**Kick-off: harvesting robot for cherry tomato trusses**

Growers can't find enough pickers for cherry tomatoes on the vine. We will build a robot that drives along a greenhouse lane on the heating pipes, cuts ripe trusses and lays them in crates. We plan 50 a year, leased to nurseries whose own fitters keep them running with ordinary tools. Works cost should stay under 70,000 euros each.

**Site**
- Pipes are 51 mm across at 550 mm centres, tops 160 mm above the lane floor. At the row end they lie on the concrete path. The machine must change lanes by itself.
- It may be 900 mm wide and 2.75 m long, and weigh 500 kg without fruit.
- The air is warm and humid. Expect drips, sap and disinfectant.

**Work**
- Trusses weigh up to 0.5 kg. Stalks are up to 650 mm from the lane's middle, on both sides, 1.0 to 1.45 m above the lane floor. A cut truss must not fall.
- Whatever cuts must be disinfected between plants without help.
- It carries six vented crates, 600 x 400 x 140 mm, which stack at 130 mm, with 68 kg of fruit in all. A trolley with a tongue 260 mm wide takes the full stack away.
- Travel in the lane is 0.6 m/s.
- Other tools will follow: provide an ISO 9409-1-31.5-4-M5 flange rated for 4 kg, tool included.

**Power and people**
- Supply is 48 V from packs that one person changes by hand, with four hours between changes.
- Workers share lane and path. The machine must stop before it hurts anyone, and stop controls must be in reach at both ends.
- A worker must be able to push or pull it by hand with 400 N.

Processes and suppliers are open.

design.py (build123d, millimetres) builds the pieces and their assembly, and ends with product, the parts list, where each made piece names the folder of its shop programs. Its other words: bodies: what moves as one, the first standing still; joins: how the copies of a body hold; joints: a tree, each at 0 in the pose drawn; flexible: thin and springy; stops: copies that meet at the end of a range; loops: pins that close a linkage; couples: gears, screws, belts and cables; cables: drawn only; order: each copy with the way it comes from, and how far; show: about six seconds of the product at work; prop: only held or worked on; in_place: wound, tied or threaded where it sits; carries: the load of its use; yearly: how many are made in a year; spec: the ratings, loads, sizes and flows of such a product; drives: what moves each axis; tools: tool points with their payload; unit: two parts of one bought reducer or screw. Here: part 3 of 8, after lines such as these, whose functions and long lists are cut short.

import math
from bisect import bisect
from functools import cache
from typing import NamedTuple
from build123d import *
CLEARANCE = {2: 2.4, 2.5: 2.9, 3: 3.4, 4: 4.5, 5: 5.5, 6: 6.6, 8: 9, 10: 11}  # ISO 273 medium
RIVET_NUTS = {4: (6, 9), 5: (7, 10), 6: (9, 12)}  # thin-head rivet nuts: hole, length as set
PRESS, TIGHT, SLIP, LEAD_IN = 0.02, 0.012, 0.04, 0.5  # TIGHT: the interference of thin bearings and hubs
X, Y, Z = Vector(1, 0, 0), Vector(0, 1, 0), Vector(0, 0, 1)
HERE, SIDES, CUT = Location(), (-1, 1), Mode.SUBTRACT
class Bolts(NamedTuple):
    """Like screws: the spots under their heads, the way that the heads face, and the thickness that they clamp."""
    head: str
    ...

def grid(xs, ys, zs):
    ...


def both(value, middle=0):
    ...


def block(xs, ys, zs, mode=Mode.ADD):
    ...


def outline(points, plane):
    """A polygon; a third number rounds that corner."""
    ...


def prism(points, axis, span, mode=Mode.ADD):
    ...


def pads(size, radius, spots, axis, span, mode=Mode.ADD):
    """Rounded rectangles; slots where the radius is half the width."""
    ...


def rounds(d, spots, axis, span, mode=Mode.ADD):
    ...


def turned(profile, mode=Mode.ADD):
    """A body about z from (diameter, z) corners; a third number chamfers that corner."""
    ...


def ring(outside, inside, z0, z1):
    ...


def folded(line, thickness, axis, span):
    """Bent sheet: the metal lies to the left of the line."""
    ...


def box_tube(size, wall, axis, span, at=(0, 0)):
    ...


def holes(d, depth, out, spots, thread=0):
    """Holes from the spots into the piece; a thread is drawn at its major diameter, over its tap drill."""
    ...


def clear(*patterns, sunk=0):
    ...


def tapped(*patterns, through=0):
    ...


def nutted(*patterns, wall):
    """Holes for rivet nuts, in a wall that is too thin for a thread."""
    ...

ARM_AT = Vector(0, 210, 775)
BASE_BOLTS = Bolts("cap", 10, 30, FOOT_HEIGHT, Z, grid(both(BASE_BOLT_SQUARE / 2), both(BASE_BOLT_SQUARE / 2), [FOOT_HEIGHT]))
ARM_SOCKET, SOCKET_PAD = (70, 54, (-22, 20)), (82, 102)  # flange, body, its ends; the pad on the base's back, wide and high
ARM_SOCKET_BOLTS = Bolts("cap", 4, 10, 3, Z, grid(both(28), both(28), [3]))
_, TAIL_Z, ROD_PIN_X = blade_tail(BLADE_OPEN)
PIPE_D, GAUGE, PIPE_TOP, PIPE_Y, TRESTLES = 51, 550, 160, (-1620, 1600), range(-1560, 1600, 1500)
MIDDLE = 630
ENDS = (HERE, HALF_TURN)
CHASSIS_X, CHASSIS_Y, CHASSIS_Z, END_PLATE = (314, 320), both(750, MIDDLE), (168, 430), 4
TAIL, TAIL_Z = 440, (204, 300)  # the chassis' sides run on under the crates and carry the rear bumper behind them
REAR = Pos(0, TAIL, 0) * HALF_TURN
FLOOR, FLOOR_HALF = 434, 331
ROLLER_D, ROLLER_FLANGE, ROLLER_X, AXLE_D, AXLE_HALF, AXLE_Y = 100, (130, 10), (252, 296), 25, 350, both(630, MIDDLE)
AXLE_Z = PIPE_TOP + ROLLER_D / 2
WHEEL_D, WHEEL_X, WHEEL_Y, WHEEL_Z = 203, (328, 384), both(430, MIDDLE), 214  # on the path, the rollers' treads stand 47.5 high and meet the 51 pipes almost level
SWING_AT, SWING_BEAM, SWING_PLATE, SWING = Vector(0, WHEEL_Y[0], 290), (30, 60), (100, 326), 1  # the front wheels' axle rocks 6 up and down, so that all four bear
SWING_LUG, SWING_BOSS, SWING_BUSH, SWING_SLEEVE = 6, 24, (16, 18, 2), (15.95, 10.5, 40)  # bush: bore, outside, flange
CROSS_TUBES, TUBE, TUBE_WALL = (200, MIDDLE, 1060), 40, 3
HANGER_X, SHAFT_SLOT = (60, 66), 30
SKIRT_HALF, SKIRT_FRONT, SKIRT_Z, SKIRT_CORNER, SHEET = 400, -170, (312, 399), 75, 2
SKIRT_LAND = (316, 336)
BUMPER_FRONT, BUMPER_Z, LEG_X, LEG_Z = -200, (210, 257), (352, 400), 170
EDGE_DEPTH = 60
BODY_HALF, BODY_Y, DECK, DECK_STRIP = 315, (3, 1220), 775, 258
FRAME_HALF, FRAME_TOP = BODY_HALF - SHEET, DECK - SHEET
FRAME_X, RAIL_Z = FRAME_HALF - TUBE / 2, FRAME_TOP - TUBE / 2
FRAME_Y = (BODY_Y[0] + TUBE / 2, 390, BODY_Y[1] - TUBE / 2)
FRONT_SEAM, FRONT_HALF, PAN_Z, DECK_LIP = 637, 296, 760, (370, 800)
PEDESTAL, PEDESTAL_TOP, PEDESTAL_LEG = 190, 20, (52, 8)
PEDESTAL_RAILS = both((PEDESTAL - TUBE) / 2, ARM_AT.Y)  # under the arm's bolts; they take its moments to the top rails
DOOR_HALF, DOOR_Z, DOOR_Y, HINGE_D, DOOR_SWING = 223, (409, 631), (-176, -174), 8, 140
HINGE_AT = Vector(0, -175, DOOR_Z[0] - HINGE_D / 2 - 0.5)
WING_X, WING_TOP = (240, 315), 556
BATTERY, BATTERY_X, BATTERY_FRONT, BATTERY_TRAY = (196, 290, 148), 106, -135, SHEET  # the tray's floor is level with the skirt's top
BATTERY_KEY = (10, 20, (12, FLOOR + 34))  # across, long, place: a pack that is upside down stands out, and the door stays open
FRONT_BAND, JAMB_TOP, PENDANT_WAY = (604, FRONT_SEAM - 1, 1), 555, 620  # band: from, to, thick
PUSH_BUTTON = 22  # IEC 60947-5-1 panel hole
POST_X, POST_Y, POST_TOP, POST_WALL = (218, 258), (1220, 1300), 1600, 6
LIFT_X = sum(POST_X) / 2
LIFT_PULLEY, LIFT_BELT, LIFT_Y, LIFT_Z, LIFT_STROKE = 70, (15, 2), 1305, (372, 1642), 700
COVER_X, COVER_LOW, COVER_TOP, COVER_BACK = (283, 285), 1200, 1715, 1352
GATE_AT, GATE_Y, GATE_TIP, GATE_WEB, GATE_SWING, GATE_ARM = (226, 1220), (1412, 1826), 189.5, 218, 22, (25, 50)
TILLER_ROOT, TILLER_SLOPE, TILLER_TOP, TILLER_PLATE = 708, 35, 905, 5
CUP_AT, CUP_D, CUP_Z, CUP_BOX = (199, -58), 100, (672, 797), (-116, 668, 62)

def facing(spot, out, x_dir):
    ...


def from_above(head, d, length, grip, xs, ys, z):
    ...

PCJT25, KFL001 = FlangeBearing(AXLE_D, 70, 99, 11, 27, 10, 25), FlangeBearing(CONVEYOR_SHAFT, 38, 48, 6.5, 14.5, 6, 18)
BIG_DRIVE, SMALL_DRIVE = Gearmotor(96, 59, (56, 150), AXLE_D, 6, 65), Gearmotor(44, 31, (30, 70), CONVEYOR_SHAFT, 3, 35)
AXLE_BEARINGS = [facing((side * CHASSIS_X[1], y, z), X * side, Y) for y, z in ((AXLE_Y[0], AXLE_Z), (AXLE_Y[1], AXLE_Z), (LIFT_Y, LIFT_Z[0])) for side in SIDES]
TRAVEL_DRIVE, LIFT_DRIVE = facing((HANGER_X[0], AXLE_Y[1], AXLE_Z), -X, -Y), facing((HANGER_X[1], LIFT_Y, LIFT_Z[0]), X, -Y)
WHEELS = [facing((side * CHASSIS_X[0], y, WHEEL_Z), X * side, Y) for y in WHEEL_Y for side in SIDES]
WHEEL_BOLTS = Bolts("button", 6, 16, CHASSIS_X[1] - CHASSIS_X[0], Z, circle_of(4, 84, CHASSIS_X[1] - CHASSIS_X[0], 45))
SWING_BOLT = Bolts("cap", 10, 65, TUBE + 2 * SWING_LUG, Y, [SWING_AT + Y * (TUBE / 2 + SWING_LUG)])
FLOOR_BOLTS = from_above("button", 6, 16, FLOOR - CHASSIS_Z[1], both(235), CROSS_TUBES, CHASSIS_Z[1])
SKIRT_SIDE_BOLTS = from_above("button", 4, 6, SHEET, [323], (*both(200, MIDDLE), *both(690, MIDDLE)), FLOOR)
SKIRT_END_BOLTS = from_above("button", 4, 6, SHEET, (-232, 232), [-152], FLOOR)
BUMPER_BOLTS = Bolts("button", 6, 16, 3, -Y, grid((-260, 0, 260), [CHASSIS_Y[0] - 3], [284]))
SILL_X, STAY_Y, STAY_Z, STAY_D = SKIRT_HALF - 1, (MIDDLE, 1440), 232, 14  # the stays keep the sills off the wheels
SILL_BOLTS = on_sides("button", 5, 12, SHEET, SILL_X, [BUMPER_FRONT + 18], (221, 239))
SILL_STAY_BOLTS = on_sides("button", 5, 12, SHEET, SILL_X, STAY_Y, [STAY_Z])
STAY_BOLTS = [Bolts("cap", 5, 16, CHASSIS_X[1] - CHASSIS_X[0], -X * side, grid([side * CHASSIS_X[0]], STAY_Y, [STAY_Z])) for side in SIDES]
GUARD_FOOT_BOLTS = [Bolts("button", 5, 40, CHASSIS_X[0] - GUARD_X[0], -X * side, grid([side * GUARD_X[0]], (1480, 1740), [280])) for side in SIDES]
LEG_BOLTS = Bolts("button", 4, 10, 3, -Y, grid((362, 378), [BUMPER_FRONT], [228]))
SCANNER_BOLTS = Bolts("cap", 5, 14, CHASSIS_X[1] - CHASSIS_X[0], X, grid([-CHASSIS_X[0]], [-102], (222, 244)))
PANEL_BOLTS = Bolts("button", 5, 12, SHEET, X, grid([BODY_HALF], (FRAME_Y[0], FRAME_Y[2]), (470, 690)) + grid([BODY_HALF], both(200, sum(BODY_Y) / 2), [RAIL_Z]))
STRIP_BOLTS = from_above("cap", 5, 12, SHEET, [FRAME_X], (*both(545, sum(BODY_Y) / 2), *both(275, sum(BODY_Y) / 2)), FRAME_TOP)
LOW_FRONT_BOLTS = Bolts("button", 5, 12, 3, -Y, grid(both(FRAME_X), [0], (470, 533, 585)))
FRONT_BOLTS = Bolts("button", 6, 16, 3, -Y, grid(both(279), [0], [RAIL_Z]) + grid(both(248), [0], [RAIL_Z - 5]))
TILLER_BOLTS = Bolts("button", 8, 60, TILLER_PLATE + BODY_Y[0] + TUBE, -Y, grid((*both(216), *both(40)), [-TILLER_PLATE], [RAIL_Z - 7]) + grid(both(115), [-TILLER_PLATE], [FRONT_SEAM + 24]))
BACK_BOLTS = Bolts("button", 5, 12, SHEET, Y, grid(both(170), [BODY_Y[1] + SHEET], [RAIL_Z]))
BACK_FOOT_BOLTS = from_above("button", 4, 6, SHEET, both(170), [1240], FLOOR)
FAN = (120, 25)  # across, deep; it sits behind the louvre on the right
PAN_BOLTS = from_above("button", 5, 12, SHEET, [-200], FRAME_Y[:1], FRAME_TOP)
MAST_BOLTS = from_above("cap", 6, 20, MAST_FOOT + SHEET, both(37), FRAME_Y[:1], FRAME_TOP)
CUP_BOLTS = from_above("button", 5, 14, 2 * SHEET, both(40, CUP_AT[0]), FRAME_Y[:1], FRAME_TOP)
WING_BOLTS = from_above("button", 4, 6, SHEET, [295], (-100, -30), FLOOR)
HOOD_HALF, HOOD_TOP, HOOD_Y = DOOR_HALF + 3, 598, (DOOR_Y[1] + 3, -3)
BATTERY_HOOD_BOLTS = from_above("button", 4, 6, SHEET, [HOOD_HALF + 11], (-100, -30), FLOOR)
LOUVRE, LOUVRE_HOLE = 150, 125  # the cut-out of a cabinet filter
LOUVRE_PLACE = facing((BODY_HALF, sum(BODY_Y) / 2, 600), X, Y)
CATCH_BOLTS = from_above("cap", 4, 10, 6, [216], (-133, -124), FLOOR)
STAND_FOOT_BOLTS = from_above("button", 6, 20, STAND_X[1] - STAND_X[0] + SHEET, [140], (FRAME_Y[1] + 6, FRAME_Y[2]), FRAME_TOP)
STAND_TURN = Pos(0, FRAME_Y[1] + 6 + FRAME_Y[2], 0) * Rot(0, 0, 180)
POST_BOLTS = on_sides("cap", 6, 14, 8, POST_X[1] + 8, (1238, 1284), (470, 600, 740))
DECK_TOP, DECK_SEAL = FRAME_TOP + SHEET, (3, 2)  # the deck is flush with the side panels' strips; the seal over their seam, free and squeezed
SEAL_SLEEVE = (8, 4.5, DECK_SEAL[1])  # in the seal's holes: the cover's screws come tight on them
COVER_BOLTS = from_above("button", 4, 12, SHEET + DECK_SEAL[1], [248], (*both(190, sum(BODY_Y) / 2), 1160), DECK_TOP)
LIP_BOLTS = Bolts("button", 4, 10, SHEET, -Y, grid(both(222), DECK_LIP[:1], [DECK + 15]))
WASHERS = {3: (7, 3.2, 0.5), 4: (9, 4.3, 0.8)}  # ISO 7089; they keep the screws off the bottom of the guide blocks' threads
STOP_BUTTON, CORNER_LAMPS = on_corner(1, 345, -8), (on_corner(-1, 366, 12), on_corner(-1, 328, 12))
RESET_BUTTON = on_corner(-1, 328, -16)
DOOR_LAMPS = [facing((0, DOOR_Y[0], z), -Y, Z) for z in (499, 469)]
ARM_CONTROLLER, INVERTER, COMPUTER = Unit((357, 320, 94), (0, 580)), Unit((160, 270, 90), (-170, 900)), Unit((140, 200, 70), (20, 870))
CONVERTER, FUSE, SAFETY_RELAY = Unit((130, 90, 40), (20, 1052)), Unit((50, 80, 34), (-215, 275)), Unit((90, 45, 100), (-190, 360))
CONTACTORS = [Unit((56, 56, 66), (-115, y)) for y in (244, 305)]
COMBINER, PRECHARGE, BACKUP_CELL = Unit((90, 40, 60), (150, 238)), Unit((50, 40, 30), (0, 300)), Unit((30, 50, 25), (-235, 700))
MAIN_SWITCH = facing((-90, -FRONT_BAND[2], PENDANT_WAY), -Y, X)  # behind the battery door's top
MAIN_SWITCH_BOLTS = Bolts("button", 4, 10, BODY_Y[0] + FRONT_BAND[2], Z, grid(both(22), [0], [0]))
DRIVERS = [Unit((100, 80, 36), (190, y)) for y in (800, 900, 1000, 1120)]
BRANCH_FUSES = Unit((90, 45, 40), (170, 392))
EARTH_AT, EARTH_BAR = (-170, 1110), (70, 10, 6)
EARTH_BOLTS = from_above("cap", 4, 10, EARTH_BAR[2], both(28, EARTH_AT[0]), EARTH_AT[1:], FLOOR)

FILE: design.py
UNITS = (ARM_CONTROLLER, INVERTER, COMPUTER, CONVERTER, FUSE, BRANCH_FUSES, SAFETY_RELAY, COMBINER, PRECHARGE, BACKUP_CELL, *CONTACTORS, *DRIVERS)
BOARD, BOARD_AT, STANDOFF = (110, 90, 1.6), Vector(175, 310, FLOOR + 10), 10
BOARD_HOLES = grid(both(BOARD[0] / 2 - 5), both(BOARD[1] / 2 - 5), [0])
BOARD_BOLTS = Bolts("button", 3, 6, BOARD[2], Z, [BOARD_AT + spot + Z * BOARD[2] for spot in BOARD_HOLES])
SOCKET_Y = BATTERY_FRONT + BATTERY[1]
SOCKET_BOLTS = from_above("cap", 4, 10, 6, both(30, BATTERY_X), [SOCKET_Y + 9], FLOOR)
FLOOR_WAYS = [(0, 385), (0, 1130), (-245, 560), (245, 560)]  # cable ways
DECK_WAY, ARM_WAY, PAN_WAY, TABLE_WAY = (212, 1150), (0, 536), (0, 82), (240, 660)
DECK_WAYS = [*[(x, DECK_WAY[1]) for x in both(DECK_WAY[0])], ARM_WAY]
GROMMET, SMALL_GROMMET = 36, 24
DRAIN, DRAIN_AT, HOSE = 16, (240, 100), 12  # the hose goes straight down through the floor
TILLER_SLEEVE, ARM_SLEEVE = (12, 9, TUBE - TUBE_WALL), (10, 7, GATE_ARM[0] - TUBE_WALL)  # outside, bore, long: they keep a bolt from crushing its tube


def mirrored(bolts):
    return bolts._replace(out=Vector(-bolts.out.X, bolts.out.Y, bolts.out.Z), spots=[Vector(-spot.X, spot.Y, spot.Z) for spot in bolts.spots])


def sided(bolts, side):
    return bolts if side > 0 else mirrored(bolts)


def only(bolts, keep):
    return bolts._replace(spots=[spot for spot in bolts.spots if keep(spot)])


def to_side(line, side):
    """A right-hand line of bent sheet, or its mirror image with the metal on the same side."""
    return line if side > 0 else [(-x, v) for x, v in line[::-1]]


# ---------------------------------------------------------------- the track that it runs on
def make_pipe():
    with BuildPart() as pipe:
        rounds(PIPE_D, [(0, 0)], "y", PIPE_Y)
        rounds(PIPE_D - 4.5, [(0, 0)], "y", PIPE_Y, CUT)
    return pipe.part


def make_trestle():
    with BuildPart() as trestle:
        block(both(370), both(55), (0, 4))
        for x in both(GAUGE / 2 - 10):
            block(both(14, x), both(15), (4, PIPE_TOP - PIPE_D / 2 - 12))
        rounds(PIPE_D, [(x, PIPE_TOP - PIPE_D / 2) for x in both(GAUGE / 2)], "y", both(15), CUT)
    return trestle.part


# ---------------------------------------------------------------- chassis and running gear
def shaft_slot(y, z, open_to, span):
    pads((SHAFT_SLOT, 2 * abs(open_to - z)), SHAFT_SLOT / 2, [(y, open_to + math.copysign(SHAFT_SLOT / 2, z - open_to))], "x", span, CUT)


def make_chassis_side():
    (front, back), (low, top) = CHASSIS_Y, CHASSIS_Z
    with BuildPart() as side:
        prism([(front, low), (back - 40, low), (back + 40, TAIL_Z[0]), (back + TAIL, TAIL_Z[0]), (back + TAIL, TAIL_Z[1]), (back, TAIL_Z[1], 8), (back, top), (front, top)], "x", CHASSIS_X)
        for y in AXLE_Y:
            shaft_slot(y, AXLE_Z, low, CHASSIS_X)
        shaft_slot(LIFT_Y, LIFT_Z[0], top, CHASSIS_X)
        pads((250, 140), 25, [(y, 295) for y in both(160, MIDDLE)], "x", CHASSIS_X, CUT)
        # the swing axle's plate slides in this window, whose edges take the wheel's thrust and whose top is its stop
        block(CHASSIS_X, both(SWING_PLATE[0] / 2 + 0.5, SWING_AT.Y), (low, SWING_PLATE[1] + CHASSIS_X[1] * math.sin(math.radians(SWING))), CUT)
        rounds(WHEEL_NOSE[0] + 0.3, [(WHEEL_Y[1], WHEEL_Z)], "x", CHASSIS_X, CUT)
        clear(WHEEL_BOLTS.moved(WHEELS[3]), mirrored(SCANNER_BOLTS), SCANNER_BOLTS.moved(REAR), STAY_BOLTS[1])
        tapped(GUARD_FOOT_BOLTS[1], through=CHASSIS_X[1] - CHASSIS_X[0])
        holes(CLEARANCE[PCJT25.d], CHASSIS_X[1] - CHASSIS_X[0], X, [spot - X * PCJT25.foot for place in AXLE_BEARINGS[1::2] for spot in PCJT25.bolts.moved(place).spots])
    return side.part


def make_chassis_end(top=CHASSIS_Z[1]):
    with BuildPart() as end:
        block(both(CHASSIS_X[0]), (CHASSIS_Y[0], CHASSIS_Y[0] + END_PLATE), (BUMPER_Z[0] + 4, top))
        nutted(BUMPER_BOLTS, wall=END_PLATE)
    return end.part


def make_cross_tube():
    with BuildPart() as tube:
        box_tube((TUBE, TUBE), TUBE_WALL, "x", both(CHASSIS_X[0]), (0, CHASSIS_Z[1] - TUBE / 2))
        nutted(FLOOR_BOLTS._replace(spots=grid({spot.X for spot in FLOOR_BOLTS.spots}, [0], [FLOOR])), wall=TUBE_WALL)
    return tube.part


def make_drive_hanger():
    with BuildPart() as hanger:
        back = CHASSIS_Y[1] - END_PLATE
        prism([(1205, 158, 10), (1320, 158, 10), (back, 220), (back, 428), (1245, 428, 10), (1205, 280, 30)], "x", HANGER_X)
        shaft_slot(AXLE_Y[1], AXLE_Z, 158, HANGER_X)
        shaft_slot(LIFT_Y, LIFT_Z[0], 428, HANGER_X)
        tapped(BIG_DRIVE.bolts.moved(TRAVEL_DRIVE), BIG_DRIVE.bolts.moved(LIFT_DRIVE), through=HANGER_X[1] - HANGER_X[0])
    return hanger.part


def make_swing_beam():
    with BuildPart() as beam:
        box_tube(SWING_BEAM, TUBE_WALL, "x", both(CHASSIS_X[0]), (SWING_AT.Y, SWING_AT.Z))
        holes(SWING_BOSS, SWING_BEAM[0], Y, [SWING_AT + Y * SWING_BEAM[0] / 2])
    return beam.part


def make_swing_plate():
    with BuildPart() as plate:
        (front, back), top = both(SWING_PLATE[0] / 2, SWING_AT.Y), SWING_PLATE[1]
        prism([(front, CHASSIS_Z[0], 6), (back, CHASSIS_Z[0], 6), (back, top, 3), (front, top, 3)], "x", CHASSIS_X)
        rounds(WHEEL_NOSE[0] + 0.3, [(WHEEL_Y[0], WHEEL_Z)], "x", CHASSIS_X, CUT)
        clear(WHEEL_BOLTS.moved(WHEELS[1]))
    return plate.part


def make_swing_lug():
    """Welded to a flank of the front cross tube."""
    x, _, z = SWING_AT
    with BuildPart() as lug:
        prism([(x - 20, z - 20, 15), (x + 20, z - 20, 15), (x + 70, CHASSIS_Z[1] - TUBE), (x + 70, CHASSIS_Z[1] - 8), (x - 70, CHASSIS_Z[1] - 8), (x - 70, CHASSIS_Z[1] - TUBE)], "y", (0, SWING_LUG))
        holes(CLEARANCE[SWING_BOLT.d], SWING_LUG, -Y, [(x, 0, z)])
    return lug.part


BOSS_HALF = TUBE / 2 - SWING_BUSH[2] - 0.1


def make_swing_boss():
    with BuildPart() as boss:
        turned([(SWING_BUSH[1], -BOSS_HALF, LEAD_IN), (SWING_BOSS - 0.1, -BOSS_HALF, LEAD_IN), (SWING_BOSS - 0.1, BOSS_HALF, LEAD_IN), (SWING_BUSH[1], BOSS_HALF, LEAD_IN)])
    return boss.part


def make_swing_bush():
    bore, outside, flange = SWING_BUSH
    with BuildPart() as bush:
        turned([(bore, flange), (SWING_BOSS, flange), (SWING_BOSS, 0), (outside + 2 * PRESS, 0), (outside + 2 * PRESS, -15, 0.3), (bore, -15)])
    return bush.part


CROSS_PIN, CROSS_PIN_X = (6, 45), 304  # next to the bearing, where the axle is bent least


def make_axle():
    """Along z."""
    with BuildPart() as axle:
        turned([(0, -AXLE_HALF), (AXLE_D, -AXLE_HALF, 1), (AXLE_D, AXLE_HALF, 1), (0, AXLE_HALF)])
        holes(CROSS_PIN[0] + 0.01, AXLE_D, X, [(AXLE_D / 2, 0, z) for z in both(CROSS_PIN_X)])
    return axle.part


def make_lift_shaft():
    with BuildPart() as shaft:
        turned([(0, -AXLE_HALF), (AXLE_D, -AXLE_HALF, 1), (AXLE_D, AXLE_HALF, 1), (0, AXLE_HALF)])
    return shaft.part


def make_roller():
    """Along z, from the axle's middle. The coned flange leaves 9 of play a side, and steers the cart onto the pipes."""
    (rim, cone), (root, end), hub = ROLLER_FLANGE, ROLLER_X, CHASSIS_X[0] - 2
    back = root - 2 * cone
    with BuildPart() as roller:
        turned([(ROLLER_D - 24, back, 1), (rim, back, 1), (rim, root - cone), (ROLLER_D, root), (ROLLER_D, end, 2), (CROSS_PIN[1], end), (CROSS_PIN[1], hub, 1), (AXLE_D + SLIP, hub, LEAD_IN),
                (AXLE_D + SLIP, root + 10, LEAD_IN), (ROLLER_D - 24, root + 10)])
        holes(CROSS_PIN[0] - PRESS, CROSS_PIN[1], X, [(CROSS_PIN[1] / 2, 0, CROSS_PIN_X)])
    return roller.part


def make_bearing_housing(unit):
    with BuildPart() as housing:
        with BuildSketch():
            Circle(unit.width / 2)
            with Locations(*[(x, 0) for x in both(unit.spacing / 2)]):
                Circle(1.5 * unit.d)
            make_hull()
        extrude(amount=unit.foot)
        rounds(0.9 * unit.width, [(0, 0)], "z", (0, unit.high - 2))
        rounds(1.4 * unit.bore + 0.2, [(0, 0)], "z", (0, unit.high), CUT)
        clear(unit.bolts)
    return housing.part


def make_bearing_insert(unit):
    with BuildPart() as insert:
        ring(1.4 * unit.bore, unit.bore, 1, unit.high + 2)
    return insert.part


def make_gearmotor(unit):
    with BuildPart() as case:
        pads((unit.size, unit.size), unit.size / 10, [(0, 0)], "z", (0, unit.width))
        rounds(unit.motor[0], [(0, unit.width / 2)], "x", (0, unit.size / 2 + unit.motor[1]))
        rounds(1.6 * unit.bore + 0.2, [(0, 0)], "z", (0, unit.width), CUT)
        clear(unit.bolts)
    return case.part


def make_gearmotor_output(unit):
    with BuildPart() as output:
        turned([(unit.bore, 1), (1.6 * unit.bore, 1), (1.6 * unit.bore, unit.width + 0.5), (2 * unit.bore, unit.width + 0.5), (2 * unit.bore, unit.width + 9), (unit.bore, unit.width + 9)])
    return output.part


WHEEL_SHAFT, WHEEL_NOSE = 25, (50, 46)  # the nose holds two taper roller bearings, and reaches past the wheel's middle


def make_wheel_motor():
    nose, reach = WHEEL_NOSE
    with BuildPart() as motor:
        turned([(0, reach), (nose, reach, 1), (nose, 0), (72, 0), (72, -85), (62, -85), (62, -200, 3), (0, -200)])
        pads((80, 80), 8, [(0, 0)], "z", (-14, 0))
        rounds(WHEEL_SHAFT + 0.2, [(0, 0)], "z", (-20.2, reach), CUT)
        tapped(WHEEL_BOLTS)
    return motor.part


def make_mecanum_wheel(hand):
    z0, z1 = (x - CHASSIS_X[0] for x in WHEEL_X)
    with BuildPart() as barrel:
        revolve(outline([(0, -31), (10, -31), (16.5, 0, 120), (10, 31), (0, 31)], Plane.XZ), Axis.Z)
    with BuildPart() as wheel:
        dish, deep = WHEEL_NOSE[0] + 4, WHEEL_NOSE[1] + 2
        turned([(WHEEL_SHAFT, deep), (dish, deep), (dish, z0), (WHEEL_D - 36, z0), (WHEEL_D - 36, z0 + 3), (dish + 12, z0 + 3), (dish + 12, z1 - 3), (WHEEL_D - 36, z1 - 3), (WHEEL_D - 36, z1), (WHEEL_SHAFT, z1)])
        for k in range(10):
            add(Rot(0, 0, 36 * k) * Pos(WHEEL_D / 2 - 16, 0, (z0 + z1) / 2) * Rot(45 * hand, 0, 0) * barrel.part)
    return wheel.part


# ---------------------------------------------------------------- body frame
def make_floor_plate():
    span = (CHASSIS_Z[1], FLOOR)
    with BuildPart() as plate:
        ends = both(MIDDLE - SKIRT_FRONT - 5, MIDDLE)
        prism([(x * sx, y) for sx, order in ((1, 1), (-1, -1)) for x, y in [(FLOOR_HALF - 10, ends[0]), (FLOOR_HALF, ends[0] + 10), (FLOOR_HALF, ends[1] - 10), (FLOOR_HALF - 10, ends[1])][::order]], "z", span)
        rounds(GROMMET, FLOOR_WAYS, "z", span, CUT)
        rounds(DRAIN, [DRAIN_AT], "z", span, CUT)
        pads((22, 10), 3, [(x, y) for x in both(LIFT_X) for y in both(LIFT_PULLEY / 2 + 1, LIFT_Y)], "z", span, CUT)
        clear(FLOOR_BOLTS)
        tapped(*[bolts.moved(end) for bolts in (SKIRT_SIDE_BOLTS, SKIRT_END_BOLTS) for end in ENDS], *[sided(bolts, side) for bolts in (WING_BOLTS, BATTERY_HOOD_BOLTS, CATCH_BOLTS, SOCKET_BOLTS) for side in SIDES],
               BACK_FOOT_BOLTS, EARTH_BOLTS, *[unit.bolts.moved(unit.place) for unit in UNITS], through=FLOOR - CHASSIS_Z[1])
        holes(3, FLOOR - CHASSIS_Z[1], Z, [BOARD_AT + spot - Z * STANDOFF for spot in BOARD_HOLES], FLOOR - CHASSIS_Z[1])
    return plate.part


def make_upright():
    """Drilled alike on two faces, so that it serves at all four corners."""
    with BuildPart() as upright:
        box_tube((TUBE, TUBE), TUBE_WALL, "z", (FLOOR, FRAME_TOP - TUBE))
        heights = sorted({spot.Z for spot in PANEL_BOLTS.spots + LOW_FRONT_BOLTS.spots} - {RAIL_Z})
        for out in (X, -Y):
            holes(RIVET_NUTS[PANEL_BOLTS.d][0], TUBE_WALL, out, [out * (TUBE / 2) + Z * z for z in heights])
    return upright.part


def make_top_rail():
    with BuildPart() as rail:
        box_tube((TUBE, TUBE), TUBE_WALL, "y", (BODY_Y[0] + TUBE, BODY_Y[1] - TUBE), (FRAME_X, RAIL_Z))
        nutted(only(PANEL_BOLTS, lambda spot: spot.Z == RAIL_Z), STRIP_BOLTS, wall=TUBE_WALL)
    return rail.part


def cross_rail(y, z, half, *patterns):
    with BuildPart() as rail:
        box_tube((TUBE, TUBE), TUBE_WALL, "x", both(half), (y, z))
        for bolts in (only(bolts, lambda spot: abs(spot.Y - y) < TUBE and abs(spot.Z - z) < TUBE) for bolts in patterns):
            if bolts.grip > TUBE:
                holes(CLEARANCE[bolts.d], TUBE_WALL, -Y, [(spot.X, y - TUBE / 2, spot.Z) for spot in bolts.spots])
                holes(TILLER_SLEEVE[0] + 0.5, TUBE_WALL, Y, [(spot.X, y + TUBE / 2, spot.Z) for spot in bolts.spots])
            else:
                nutted(bolts, wall=TUBE_WALL)
    return rail.part


def make_sleeve(outside, bore, long):
    with BuildPart() as sleeve:
        ring(outside, bore, -long, 0)
    return sleeve.part


def make_washer(d):
    outside, bore, thick = WASHERS[d]
    with BuildPart() as washer:
        ring(outside, bore, 0, thick)
    return washer.part


def make_grommet(hole):
    with BuildPart() as grommet:
        turned([(hole - 3, 1.5, 0.5), (hole + 5, 1.5, 0.5), (hole + 5, 0), (hole + 0.3, 0), (hole + 0.3, -4), (hole + 1.4, -4), (hole - 1, -6), (hole - 3, -6)])
    return grommet.part


def make_cable_entry(hole):
    # its collar stands above any water; the split insert that seals round each lead is left out
    with BuildPart() as entry:
        add(make_grommet(hole))
        turned([(hole - 3, 1), (hole + 2, 1), (hole + 2, 14, 0.5), (hole - 3, 14)])
    return entry.part


def make_front_rail():
    return cross_rail(FRAME_Y[0], RAIL_Z, FRAME_HALF - SHEET, FRONT_BOLTS, TILLER_BOLTS, PAN_BOLTS, MAST_BOLTS, CUP_BOLTS)


def make_tiller_rail():
    return cross_rail(FRAME_Y[0], FRONT_SEAM + TUBE / 2, FRAME_HALF - TUBE, TILLER_BOLTS)


def make_middle_rail():
    return cross_rail(FRAME_Y[1], RAIL_Z, FRAME_HALF - TUBE, STAND_FOOT_BOLTS, STAND_FOOT_BOLTS.moved(STAND_TURN))


def make_rear_rail():
    return cross_rail(FRAME_Y[2], RAIL_Z, FRAME_HALF - SHEET, STAND_FOOT_BOLTS, STAND_FOOT_BOLTS.moved(STAND_TURN), BACK_BOLTS)


def make_pedestal_rail():
    return cross_rail(0, DECK - PEDESTAL_TOP - TUBE / 2, FRAME_HALF - TUBE)


def make_pedestal_leg():
    span, top = both(PEDESTAL_LEG[1] / 2), DECK - PEDESTAL_TOP
    front, back, under = PEDESTAL_RAILS[0] + TUBE / 2, PEDESTAL_RAILS[1] - TUBE / 2, top - TUBE
    with BuildPart() as leg:
        prism([(180, FLOOR), (390, FLOOR), (back + TUBE, under), (back, under), (back, top), (front, top), (front, under), (front - 30, under), (180, FLOOR + 170)], "x", span)
        pads((70, 190), 30, [(250, 590)], "x", span, CUT)
    return leg.part


def make_pedestal_top():
    with BuildPart() as top:
        pads((PEDESTAL, PEDESTAL), 12, [(0, 0)], "z", (-PEDESTAL_TOP, 0))
        tapped(BASE_BOLTS, through=PEDESTAL_TOP)
    return top.part


def make_post_foot():
    with BuildPart() as foot:
        prism([(POST_Y[0], FLOOR), (POST_Y[1] + 10, FLOOR), (POST_Y[1], FRAME_TOP, 8), (POST_Y[0], FRAME_TOP)], "x", (POST_X[1], POST_X[1] + POST_BOLTS[1].grip))
        clear(POST_BOLTS[1])
    return foot.part


def make_battery_tray():
    half, front, top = BATTERY[0] / 2 + 1 + BATTERY_TRAY, BATTERY_FRONT - 5, FLOOR + 24
    throat = front + 17
    with BuildPart() as tray:
        folded([(-half, top), (-half, FLOOR), (half, FLOOR), (half, top)], BATTERY_TRAY, "y", (throat + 3, SOCKET_Y - 2))
        block(both(half - 6), (front, throat + 3), (FLOOR, FLOOR + BATTERY_TRAY))
        for side in SIDES:
            folded(to_side([(half + 4, throat - 14), (half, throat), (half, throat + 10)], side), BATTERY_TRAY, "z", (FLOOR + 8, top))  # the mouth flares
    return tray.part


def make_battery():
    with BuildPart() as battery:
        low = FLOOR + BATTERY_TRAY + 0.1
        pads((BATTERY[0], BATTERY[2]), 6, [(0, low + BATTERY[2] / 2)], "y", (BATTERY_FRONT, SOCKET_Y))
        chamfer(battery.edges().group_by(Axis.Y)[-1], 3)
        rounds(BATTERY_KEY[0] + 3, BATTERY_KEY[2:], "y", (SOCKET_Y - BATTERY_KEY[1] - 2, SOCKET_Y), CUT)
        pads((110, 48), 12, [(0, BATTERY_FRONT)], "z", (530, 546))
        block(both(41), (BATTERY_FRONT - 15, BATTERY_FRONT), (530, 546), CUT)
    return battery.part


def make_battery_socket():
    with BuildPart() as socket:
        block(both(37), (SOCKET_Y, SOCKET_Y + 18), (FLOOR, FLOOR + SOCKET_BOLTS.grip))
        block(both(22), (SOCKET_Y, SOCKET_Y + 18), (FLOOR, FLOOR + 48))
        rounds(BATTERY_KEY[0], BATTERY_KEY[2:], "y", (SOCKET_Y - BATTERY_KEY[1], SOCKET_Y))
        chamfer(socket.edges().group_by(Axis.Y)[0], 2)
        clear(SOCKET_BOLTS.moved(Pos(-BATTERY_X, 0, 0)))
    return socket.part


def make_unit(unit):
    wide, long, high = unit.size
    with BuildPart() as box:
        pads((wide, long), 3, [(0, 0)], "z", (0, high))
        block(both(wide / 2 + 14), both(long / 2), (0, unit.bolts.grip))
        if wide >= 100:
            pads((4, long - 50), 1, [(x, 10) for x in range(-int(wide / 2) + 14, int(wide / 2) - 10, 14)], "z", (high - 6, high), CUT)  # cooling fins
        block(both(wide / 2 - 6), (4 - long / 2, 18 - long / 2), (high, high + 10))  # plugs
        clear(unit.bolts)
    return box.part


def make_earth_bar():
    with BuildPart() as bar:
        pads(EARTH_BAR[:2], 1, [EARTH_AT], "z", (FLOOR, FLOOR + EARTH_BAR[2]))
        clear(EARTH_BOLTS)
    return bar.part


def make_main_switch():
    with BuildPart() as switch:
        pads((58, 30), 3, [(0, 0)], "z", (-MAIN_SWITCH_BOLTS.grip - 50, -MAIN_SWITCH_BOLTS.grip))
        rounds(PUSH_BUTTON, [(0, 0)], "z", (-MAIN_SWITCH_BOLTS.grip, 5))
        pads((5, 20), 2, [(0, 0)], "z", (5, 17))
        tapped(MAIN_SWITCH_BOLTS)
    return switch.part


def make_arm_socket():
    """Sits in the base's back on its own gasket; the arm's harness ends in it, with a loop that lets it be drawn out."""
    flange, body, ends = ARM_SOCKET
    with BuildPart() as socket:
        rounds(body, [(0, 0)], "z", ends)
        pads((flange, flange), 7, [(0, 0)], "z", (0, ARM_SOCKET_BOLTS.grip))
        clear(ARM_SOCKET_BOLTS)
    return socket.part


CABLE_PLUG = 68  # from the base to the plug's end


def make_cable_plug():
    """On the controller's two cables; its coupling ring screws onto the socket."""
    _, body, (_, nose) = ARM_SOCKET
    with BuildPart() as plug:
        turned([(body, 8), (body + 8, 8, 1), (body + 8, nose + 10, 1), (body - 4, nose + 10), (body - 4, CABLE_PLUG - 16), (body - 12, CABLE_PLUG - 10), (body - 12, CABLE_PLUG, 2), (0, CABLE_PLUG), (0, nose), (body, nose)])
    return plug.part


def make_interface_board():
    with BuildPart() as board:
        pads(BOARD[:2], 2, [(0, 0)], "z", (0, BOARD[2]))
        rounds(3.2, [(spot.X, spot.Y) for spot in BOARD_HOLES], "z", (0, BOARD[2]), CUT)
    return board.part


def make_standoff():
    with BuildPart() as standoff:
        with BuildSketch():
            RegularPolygon(2.75, 6, major_radius=False)
        extrude(amount=STANDOFF)
        rounds(3, [(0, 0)], "z", (-4, 0))
        rounds(3, [(0, 0)], "z", (STANDOFF - 7, STANDOFF), CUT)
    return standoff.part


def make_filter_fan():
    """A filter louvre with a fan behind its mat, which blows outward."""
    body, span, at = LOUVRE_HOLE - 0.4, (-20 - FAN[1], -20), [(0, 0)]
    with BuildPart() as fan:
        add(make_louvre())
        pads((body, body), 2, at, "z", span)
        rounds(FAN[0] - 6, at, "z", span, CUT)
        rounds(44, at, "z", span)
        block(both(FAN[0] / 2 - 1), both(3), (span[0], span[0] + 3))
        for k in range(7):
            with Locations(Rot(0, 0, 360 / 7 * k) * Pos(36, 0, sum(span) / 2) * Rot(35, 0, 0)):
                Box(34, 24, 1.5)
    return fan.part

# ---------------------------------------------------------------- skirt, bumpers and panels
def make_skirt_side():
    top = FLOOR + SHEET
    run = Vector(SKIRT_LAND[1] - SKIRT_HALF, 0, top - SKIRT_Z[1])
    slope = Plane((SKIRT_HALF, MIDDLE, SKIRT_Z[1]), x_dir=Y, z_dir=Y.cross(run))
    short, long = MIDDLE - SKIRT_FRONT - SKIRT_CORNER - 3, MIDDLE - SKIRT_FRONT - 15
    with BuildPart() as skirt:
        folded([(SKIRT_HALF, SKIRT_Z[0]), (SKIRT_HALF, SKIRT_Z[1]), (SKIRT_LAND[1], top), (SKIRT_LAND[0], top)], SHEET, "y", both(long, MIDDLE))
        for end in SIDES:
            extrude(outline([(end * short, -100), (end * short, 4), (end * long, run.length - 3), (end * (long + 5), run.length - 3), (end * (long + 5), -100)], slope), 100, both=True, mode=CUT)
        clear(SKIRT_SIDE_BOLTS)
    return skirt.part


def make_skirt_end():
    inner, back, top = SKIRT_HALF - SKIRT_CORNER, SKIRT_FRONT + SKIRT_CORNER, FLOOR - 4
    with BuildPart() as skirt:
        folded([(-SKIRT_HALF, back), (-inner, SKIRT_FRONT), (inner, SKIRT_FRONT), (SKIRT_HALF, back)], SHEET, "z", (SKIRT_Z[0], top))
        folded([(SKIRT_FRONT + 28, FLOOR + SHEET), (SKIRT_FRONT, FLOOR + SHEET), (SKIRT_FRONT, top - 10)], SHEET, "x", both(SKIRT_LAND[0] - 1))
        for side in SIDES:
            face = Plane((side * SKIRT_HALF, back, 0), x_dir=(-side, -1, 0), z_dir=Vector(-side, -1, 0).cross(Z))
            extrude(outline([(-1, SKIRT_Z[1] - 3), (86, top), (86, top + 5), (-1, top + 5)], face), 5, both=True, mode=CUT)
        for place in (STOP_BUTTON, RESET_BUTTON, *CORNER_LAMPS):
            holes(PUSH_BUTTON + 0.3, SHEET, Plane(place).z_dir, [place.position])
        clear(SKIRT_END_BOLTS)
    return skirt.part


EDGE_LEAD = (-150, 228)  # the safety edge's lead enters here


def make_bumper():
    tab = SKIRT_HALF - 1 - SHEET
    with BuildPart() as bumper:
        folded([(-tab, -150), (-tab, BUMPER_FRONT), (tab, BUMPER_FRONT), (tab, -150)], 3, "z", (BUMPER_Z[0], BUMPER_Z[1] - 9))
        folded([(CHASSIS_Y[0] - 3, 298), (CHASSIS_Y[0] - 3, BUMPER_Z[1]), (BUMPER_FRONT, BUMPER_Z[1]), (BUMPER_FRONT, BUMPER_Z[0])], 3, "x", both(tab - 10))
        block((-SKIRT_HALF, 5 - CHASSIS_X[0]), (-178, 0), (BUMPER_Z[1] - 4, 300), CUT)  # the scanner stands here
        block((CHASSIS_X[0] - 5, SKIRT_HALF), (CHASSIS_Y[0] - 12, 0), (BUMPER_Z[1] - 4, 300), CUT)
        clear(BUMPER_BOLTS, LEG_BOLTS)
        rounds(8, [EDGE_LEAD], "y", (BUMPER_FRONT, BUMPER_FRONT + 3), CUT)
        nutted(*SILL_BOLTS, wall=3)
    return bumper.part


def make_safety_edge():
    nose, top = BUMPER_FRONT - EDGE_DEPTH, BUMPER_Z[1] - 8
    with BuildPart() as edge:
        prism([(BUMPER_FRONT, BUMPER_Z[0]), (nose, BUMPER_Z[0], 12), (nose, top, 12), (BUMPER_FRONT, top)], "x", both(LEG_X[0]))
    return edge.part


def make_sill(side):
    """Its top flange leaves off beside the wheels, the scanners and the lamps."""
    k, (front, back) = side > 0, (BUMPER_FRONT + 8, 2 * MIDDLE + TAIL - BUMPER_FRONT - 8)
    with BuildPart() as sill:
        folded(to_side([(SILL_X, BUMPER_Z[0]), (SILL_X, BUMPER_Z[1]), (SILL_X - 13, BUMPER_Z[1])], side), SHEET, "y", (front, back))
        for span in ((front, front + 115), *[both(WHEEL_D / 2 + 8, y) for y in WHEEL_Y], (back - 115, back)):
            block(both(20, side * SILL_X), span, (BUMPER_Z[1] - 7, BUMPER_Z[1]), CUT)
        clear(SILL_BOLTS[k], SILL_BOLTS[not k].moved(REAR), SILL_STAY_BOLTS[k])
    return sill.part


def make_sill_stay():
    """Along z, from the chassis outward."""
    long = SILL_X - SHEET - CHASSIS_X[1]
    with BuildPart() as stay:
        rounds(STAY_D, [(0, 0)], "z", (0, long))
        tapped(STAY_BOLTS[1]._replace(out=-Z, spots=[-Z * STAY_BOLTS[1].grip]), SILL_STAY_BOLTS[1]._replace(out=Z, spots=[Z * (long + SHEET)]))
    return stay.part


LEG_MIDDLE, LEG_DEPTH = (LEG_BOLTS.spots[0].X + LEG_BOLTS.spots[1].X) / 2, 36


def make_lane_lamp(side):
    with BuildPart() as lamp:
        pads((LEG_X[1] - LEG_X[0], LEG_DEPTH), 3, [(side * sum(LEG_X) / 2, BUMPER_FRONT + LEG_DEPTH / 2)], "z", (LEG_Z, BUMPER_Z[0]))
        block(both(15, side * LEG_MIDDLE), (BUMPER_FRONT + 3, BUMPER_FRONT + 20), (BUMPER_Z[0], 240))
        tapped(sided(LEG_BOLTS, side))
    return lamp.part


def make_lamp_lens():
    with BuildPart() as lens:
        pads((32, 28), 3, [(0, 0)], "z", (0, 1))
    return lens.part


LENS = facing((sum(LEG_X) / 2, BUMPER_FRONT, LEG_Z + 21), -Y, Z)


def make_scanner():
    """Hangs upside down and looks out below the safety edge, so no lamp may stand in front of it."""
    with BuildPart() as scanner:
        middle = (-CHASSIS_X[1] - 34, -138)
        pads((68, 84), 6, [(middle[0], middle[1] + 6)], "z", (BUMPER_Z[0] + 2, BUMPER_Z[1] + 3))
        with Locations((*middle, BUMPER_Z[0] + 2)):
            Cone(34, 30, 38, align=(Align.CENTER, Align.CENTER, Align.MAX))
        rounds(70, [middle], "z", (BUMPER_Z[0] - 46, BUMPER_Z[0] - 36))
        block((-CHASSIS_X[1], -CHASSIS_X[1] + 3), (-180, -80), (BUMPER_Z[0] - 50, SKIRT_Z[0]), CUT)
        tapped(SCANNER_BOLTS)
    return scanner.part


@cache
def make_button_body(bezel):
    with BuildPart() as body:
        turned([(0, -22), (PUSH_BUTTON, -22), (PUSH_BUTTON, 0), (bezel, 0), (bezel, 5, 1), (0, 5)])
    return body.part


def make_mushroom():
    with BuildPart() as mushroom:
        revolve(outline([(0, 5), (10, 5), (10, 14), (19, 14), (19, 24, 5), (0, 26)], Plane.XZ), Axis.Z)
    return mushroom.part


@cache
def make_button():
    with BuildPart() as button:
        turned([(0, -22), (PUSH_BUTTON, -22), (PUSH_BUTTON, 0), (27, 0), (27, 4, 1), (21, 4), (21, 7, 1.5), (0, 7)])
    return button.part


def make_side_panel():
    with BuildPart() as panel:
        folded([(BODY_HALF, FLOOR + 3), (BODY_HALF, DECK), (DECK_STRIP, DECK)], SHEET, "y", BODY_Y)
        pads((LOUVRE_HOLE, LOUVRE_HOLE), 2, [tuple(LOUVRE_PLACE.position)[1:]], "x", both(3, BODY_HALF), CUT)  # air comes in on the left and leaves on the right
        clear(PANEL_BOLTS, STRIP_BOLTS)
    return panel.part


def make_louvre():
    """Its slats overlap and slope outward. The filter mat behind them is left out"""
    body, way_in = LOUVRE_HOLE - 0.4, LOUVRE_HOLE - 5
    with BuildPart() as louvre:
        pads((LOUVRE, LOUVRE), 5, [(0, 0)], "z", (0, 5))
        pads((body, body), 2, [(0, 0)], "z", (-20, 0))
        for side in SIDES:
            prism([(side * x, z) for x, z in ((body / 2 - 1, -SHEET), (LOUVRE_HOLE / 2 + 0.6, -SHEET), (body / 2, -7), (body / 2 - 1, -7))], "y", both(10))
        pads((way_in, way_in), 1, [(0, 0)], "z", (-20, 5), CUT)
        for y in range(-61, 48, 12):
            prism([(y, 5), (y + 2, 5), (y + 14.5, -9), (y + 12.5, -9)], "x", both(way_in / 2 + 0.5))
    return louvre.part


BATTERY_MOUTH = BATTERY_X + BATTERY[0] / 2 + 6


def front_openings(span):
    rounds(SMALL_GROMMET, [(0, PENDANT_WAY)], "y", span, CUT)
    rounds(PUSH_BUTTON + 0.3, [(MAIN_SWITCH.position.X, PENDANT_WAY)], "y", span, CUT)
    clear(MAIN_SWITCH_BOLTS.moved(MAIN_SWITCH))


def make_lower_front():
    low, lintel, span = JAMB_TOP + 1, FLOOR + BATTERY[2] + 8, (0, BODY_Y[0])
    half = [(BATTERY_MOUTH, lintel, 6), (BATTERY_MOUTH, low), (BODY_HALF, low), (BODY_HALF, FRONT_SEAM - 1)]
    with BuildPart() as front:
        prism([*half, *[(-x, *rest) for x, *rest in half[::-1]]], "y", span)
        front_openings(span)
        clear(only(LOW_FRONT_BOLTS, lambda spot: spot.Z > JAMB_TOP))
    return front.part


def make_front_band():
    span = (-FRONT_BAND[2], 0)
    with BuildPart() as band:
        block(both(BODY_HALF), span, FRONT_BAND[:2])
        front_openings(span)
    return band.part


def make_jamb():
    with BuildPart() as jamb:
        block((BATTERY_MOUTH, BODY_HALF), (0, BODY_Y[0]), (FLOOR, JAMB_TOP))
        clear(only(LOW_FRONT_BOLTS, lambda spot: spot.X > 0 and spot.Z < JAMB_TOP))
    return jamb.part


def make_upper_front():
    with BuildPart() as front:
        pads((2 * FRONT_HALF, DECK - FRONT_SEAM), 3, [(0, (DECK + FRONT_SEAM) / 2)], "y", (0, BODY_Y[0]))
        clear(FRONT_BOLTS, TILLER_BOLTS)
    return front.part


def make_front_lip():
    with BuildPart() as lip:
        half, low = FRONT_HALF + 9, DECK - 13
        prism([(-half, DECK), (-half, low, 4), (half, low, 4), (half, DECK)], "y", (-SHEET, 0))
    return lip.part


def make_back_panel():
    with BuildPart() as panel:
        folded([(BODY_Y[1], FRAME_TOP), (BODY_Y[1], FLOOR), (1252, FLOOR)], SHEET, "x", both(POST_X[0] - 2))
        clear(BACK_BOLTS, BACK_FOOT_BOLTS)
    return panel.part


def make_pan():
    """A trough with a drain; its sides stand up under the side panels' strips, and sealant closes its corners."""
    front, back, half = BODY_Y[0] + TUBE + 15, DECK_LIP[0] - 0.5, FRAME_HALF - TUBE - 1
    with BuildPart() as pan:
        folded([(BODY_Y[0], FRAME_TOP), (front, FRAME_TOP), (front, PAN_Z - SHEET), (back, PAN_Z - SHEET), (back, DECK)], SHEET, "x", both(DECK_STRIP - 1))
        folded([(-half, FRAME_TOP - 0.5), (-half, PAN_Z - SHEET), (half, PAN_Z - SHEET), (half, FRAME_TOP - 0.5)], SHEET, "y", (front + 6, back - 6))
        pads((PEDESTAL + 2, PEDESTAL + 2), 13, [(0, ARM_AT.Y)], "z", both(5, PAN_Z), CUT)
        rounds(SMALL_GROMMET, [PAN_WAY], "z", both(5, PAN_Z), CUT)
        rounds(DRAIN, [DRAIN_AT], "z", both(5, PAN_Z), CUT)
        clear(PAN_BOLTS, MAST_BOLTS, CUP_BOLTS)
    return pan.part


def make_pedestal_seal():
    """Stretched round the pedestal's top, and glued to the pan"""
    with BuildPart() as seal:
        pads((PEDESTAL + 16, PEDESTAL + 16), 20, [(0, ARM_AT.Y)], "z", (PAN_Z, PAN_Z + 6))
        pads((PEDESTAL - 2, PEDESTAL - 2), 11, [(0, ARM_AT.Y)], "z", (PAN_Z, PAN_Z + 6), CUT)
    return seal.part


def make_drain():
    with BuildPart() as drain:
        add(make_grommet(DRAIN))
        turned([(DRAIN - 3, -6), (DRAIN - 1, -6), (HOSE - 3, -12), (HOSE - 3, -28), (HOSE - 5, -28), (HOSE - 5, -12)])
    return drain.part


def make_deck():
    with BuildPart() as deck:
        folded([(DECK_LIP[0], DECK_LIP[1]), (DECK_LIP[0], FRAME_TOP), (BODY_Y[1] - 2, FRAME_TOP)], SHEET, "x", both(DECK_STRIP - 1))
        rounds(GROMMET, DECK_WAYS, "z", both(5, DECK), CUT)
        clear(STAND_FOOT_BOLTS, STAND_FOOT_BOLTS.moved(STAND_TURN), LIP_BOLTS)
        nutted(COVER_BOLTS, mirrored(COVER_BOLTS), wall=DECK_TOP - FRAME_TOP)
    return deck.part


def make_deck_seal():
    """Closed-cell foam under a side cover's foot, across the seam between deck and side panel"""
    span = (DECK_TOP, DECK_TOP + DECK_SEAL[0])
    with BuildPart() as seal:
        block((239, COVER_X[0] - 2), (DECK_LIP[0] + 5, BODY_Y[1] - 1), span)
        rounds(SEAL_SLEEVE[0] - 0.3, [(spot.X, spot.Y) for spot in COVER_BOLTS.spots], "z", span, CUT)  # tight on the sleeves
    return seal.part


def make_battery_hood():
    """Roofs the packs, from the body's front to the door"""
    inner, top = HOOD_HALF - SHEET, HOOD_TOP
    with BuildPart() as hood:
        folded([(HOOD_HALF, FLOOR + 6), (HOOD_HALF, top), (-HOOD_HALF, top), (-HOOD_HALF, FLOOR + 6)], SHEET, "y", HOOD_Y)
        for side in SIDES:
            folded(to_side([(inner, FLOOR + 20), (inner, FLOOR), (inner + 22, FLOOR)], side), SHEET, "y", (-135, -12))
            clear(sided(BATTERY_HOOD_BOLTS, side))
    return hood.part


def make_hood_seal():
    """Grips the roof's front edge, and presses on the door; the second one presses on the body's front."""
    edge, middle = HOOD_Y[0], HOOD_TOP - SHEET / 2
    with BuildPart() as seal:
        pads((11.5, 5), 2, [(edge + 2.25, middle)], "x", both(HOOD_HALF - 7))
        block(both(HOOD_HALF), (edge, edge + 10), both(SHEET / 2 - 0.1, middle), CUT)
    return seal.part


def make_wing(side):
    with BuildPart() as wing:
        folded(to_side([(WING_X[0], SKIRT_FRONT), (WING_X[1], SKIRT_FRONT), (WING_X[1], -1)], side), SHEET, "z", (FLOOR + 6, WING_TOP))
        folded(to_side([(283, FLOOR), (WING_X[1], FLOOR), (WING_X[1], FLOOR + 20)], side), SHEET, "y", (-138, -12))
        clear(sided(WING_BOLTS, side))
    return wing.part


def make_door():
    with BuildPart() as door:
        pads((2 * DOOR_HALF, DOOR_Z[1] - DOOR_Z[0]), 3, [(0, sum(DOOR_Z) / 2)], "y", DOOR_Y)
        pads((24, 24), 2, [(0, DOOR_Z[1])], "y", DOOR_Y)  # the tab that it is pulled by
        pads((16, 6), 1, [(0, DOOR_Z[1] + 5)], "y", DOOR_Y, CUT)
        rounds(PUSH_BUTTON + 0.3, [(0, place.position.Z) for place in DOOR_LAMPS], "y", DOOR_Y, CUT)
    return door.part


def make_hinge_leaf(moving):
    """A piano hinge in five knuckles; the pin belongs to the fixed leaf."""
    at, step = (HINGE_AT.Y, HINGE_AT.Z), 2 * DOOR_HALF / 5
    with BuildPart() as leaf:
        for k in range(moving, 5, 2):
            span = (-DOOR_HALF + k * step + 0.2, -DOOR_HALF + (k + 1) * step - 0.2)
            rounds(HINGE_D, [at], "x", span)
            block(span, (DOOR_Y[1], DOOR_Y[1] + 1.5) if moving else (SKIRT_FRONT - 1.5, SKIRT_FRONT), (HINGE_AT.Z, HINGE_AT.Z + 8) if moving else (HINGE_AT.Z - 8, HINGE_AT.Z + 1.5))
        if moving:
            block(both(DOOR_HALF - 2), (DOOR_Y[1], DOOR_Y[1] + 1.5), (HINGE_AT.Z + 5, HINGE_AT.Z + 24))
            rounds(4.1, [at], "x", both(DOOR_HALF), CUT)
        else:
            block(both(DOOR_HALF), (SKIRT_FRONT - 1.5, SKIRT_FRONT), (HINGE_AT.Z - 22, HINGE_AT.Z - 5))
            with Locations(Pos(HINGE_AT) * Rot(DOOR_SWING, 0, 0)):
                block(both(DOOR_HALF), (-17, DOOR_Y[0] - HINGE_AT.Y), (13, 14.5))  # the lip that the open door lies on
            rounds(4, [at], "x", both(DOOR_HALF - 1))
    return leaf.part


def make_door_catch():
    with BuildPart() as catch:
        x = both(6, CATCH_BOLTS.spots[0].X)
        prism([(-110, FLOOR), (-110, FLOOR + 6), (-139, FLOOR + 6), (-139, FLOOR + 40), (DOOR_Y[1], FLOOR + 40), (DOOR_Y[1], FLOOR + 14), (-141, FLOOR + 6), (-141, FLOOR)], "x", x)
        clear(CATCH_BOLTS)
    return catch.part


def make_cup_holder():
    front, bottom, half = CUP_BOX
    top = DECK + SHEET
    with BuildPart() as holder:
        folded([(BODY_Y[0] + TUBE - 3, top), (front, top), (front, bottom)], SHEET, "x", both(half - 6, CUP_AT[0]))
        folded([(CUP_AT[0] - half, -16), (CUP_AT[0] - half, front), (CUP_AT[0] + half, front), (CUP_AT[0] + half, -16)], SHEET, "z", (bottom, top - 6))
        rounds(CUP_D + 1, [CUP_AT], "z", both(4, top), CUT)
        clear(CUP_BOLTS)
    return holder.part


def make_cup():
    with BuildPart() as cup:
        rim = DECK + SHEET
        turned([(0, CUP_Z[0]), (CUP_D - 14, CUP_Z[0], 3), (CUP_D, rim), (CUP_D + 8, rim), (CUP_D + 8, CUP_Z[1], 1.5), (CUP_D - 3, CUP_Z[1]), (CUP_D - 3, rim), (CUP_D - 17, CUP_Z[0] + 3), (0, CUP_Z[0] + 3)])
    return cup.part


# ---------------------------------------------------------------- tiller, pendant and camera mast
def make_tiller_plate():
    with BuildPart() as plate:
        half = [(230, RAIL_Z + 4, 6), (230, 722, 6), (118, 646, 12), (30, 672, 20)]
        prism([*[(-x, z, r) for x, z, r in half], *half[::-1]], "y", (-TILLER_PLATE, 0))
        clear(TILLER_BOLTS)
    return plate.part


TILLER_LENGTH = (TILLER_TOP - TILLER_ROOT) / math.sin(math.radians(TILLER_SLOPE))
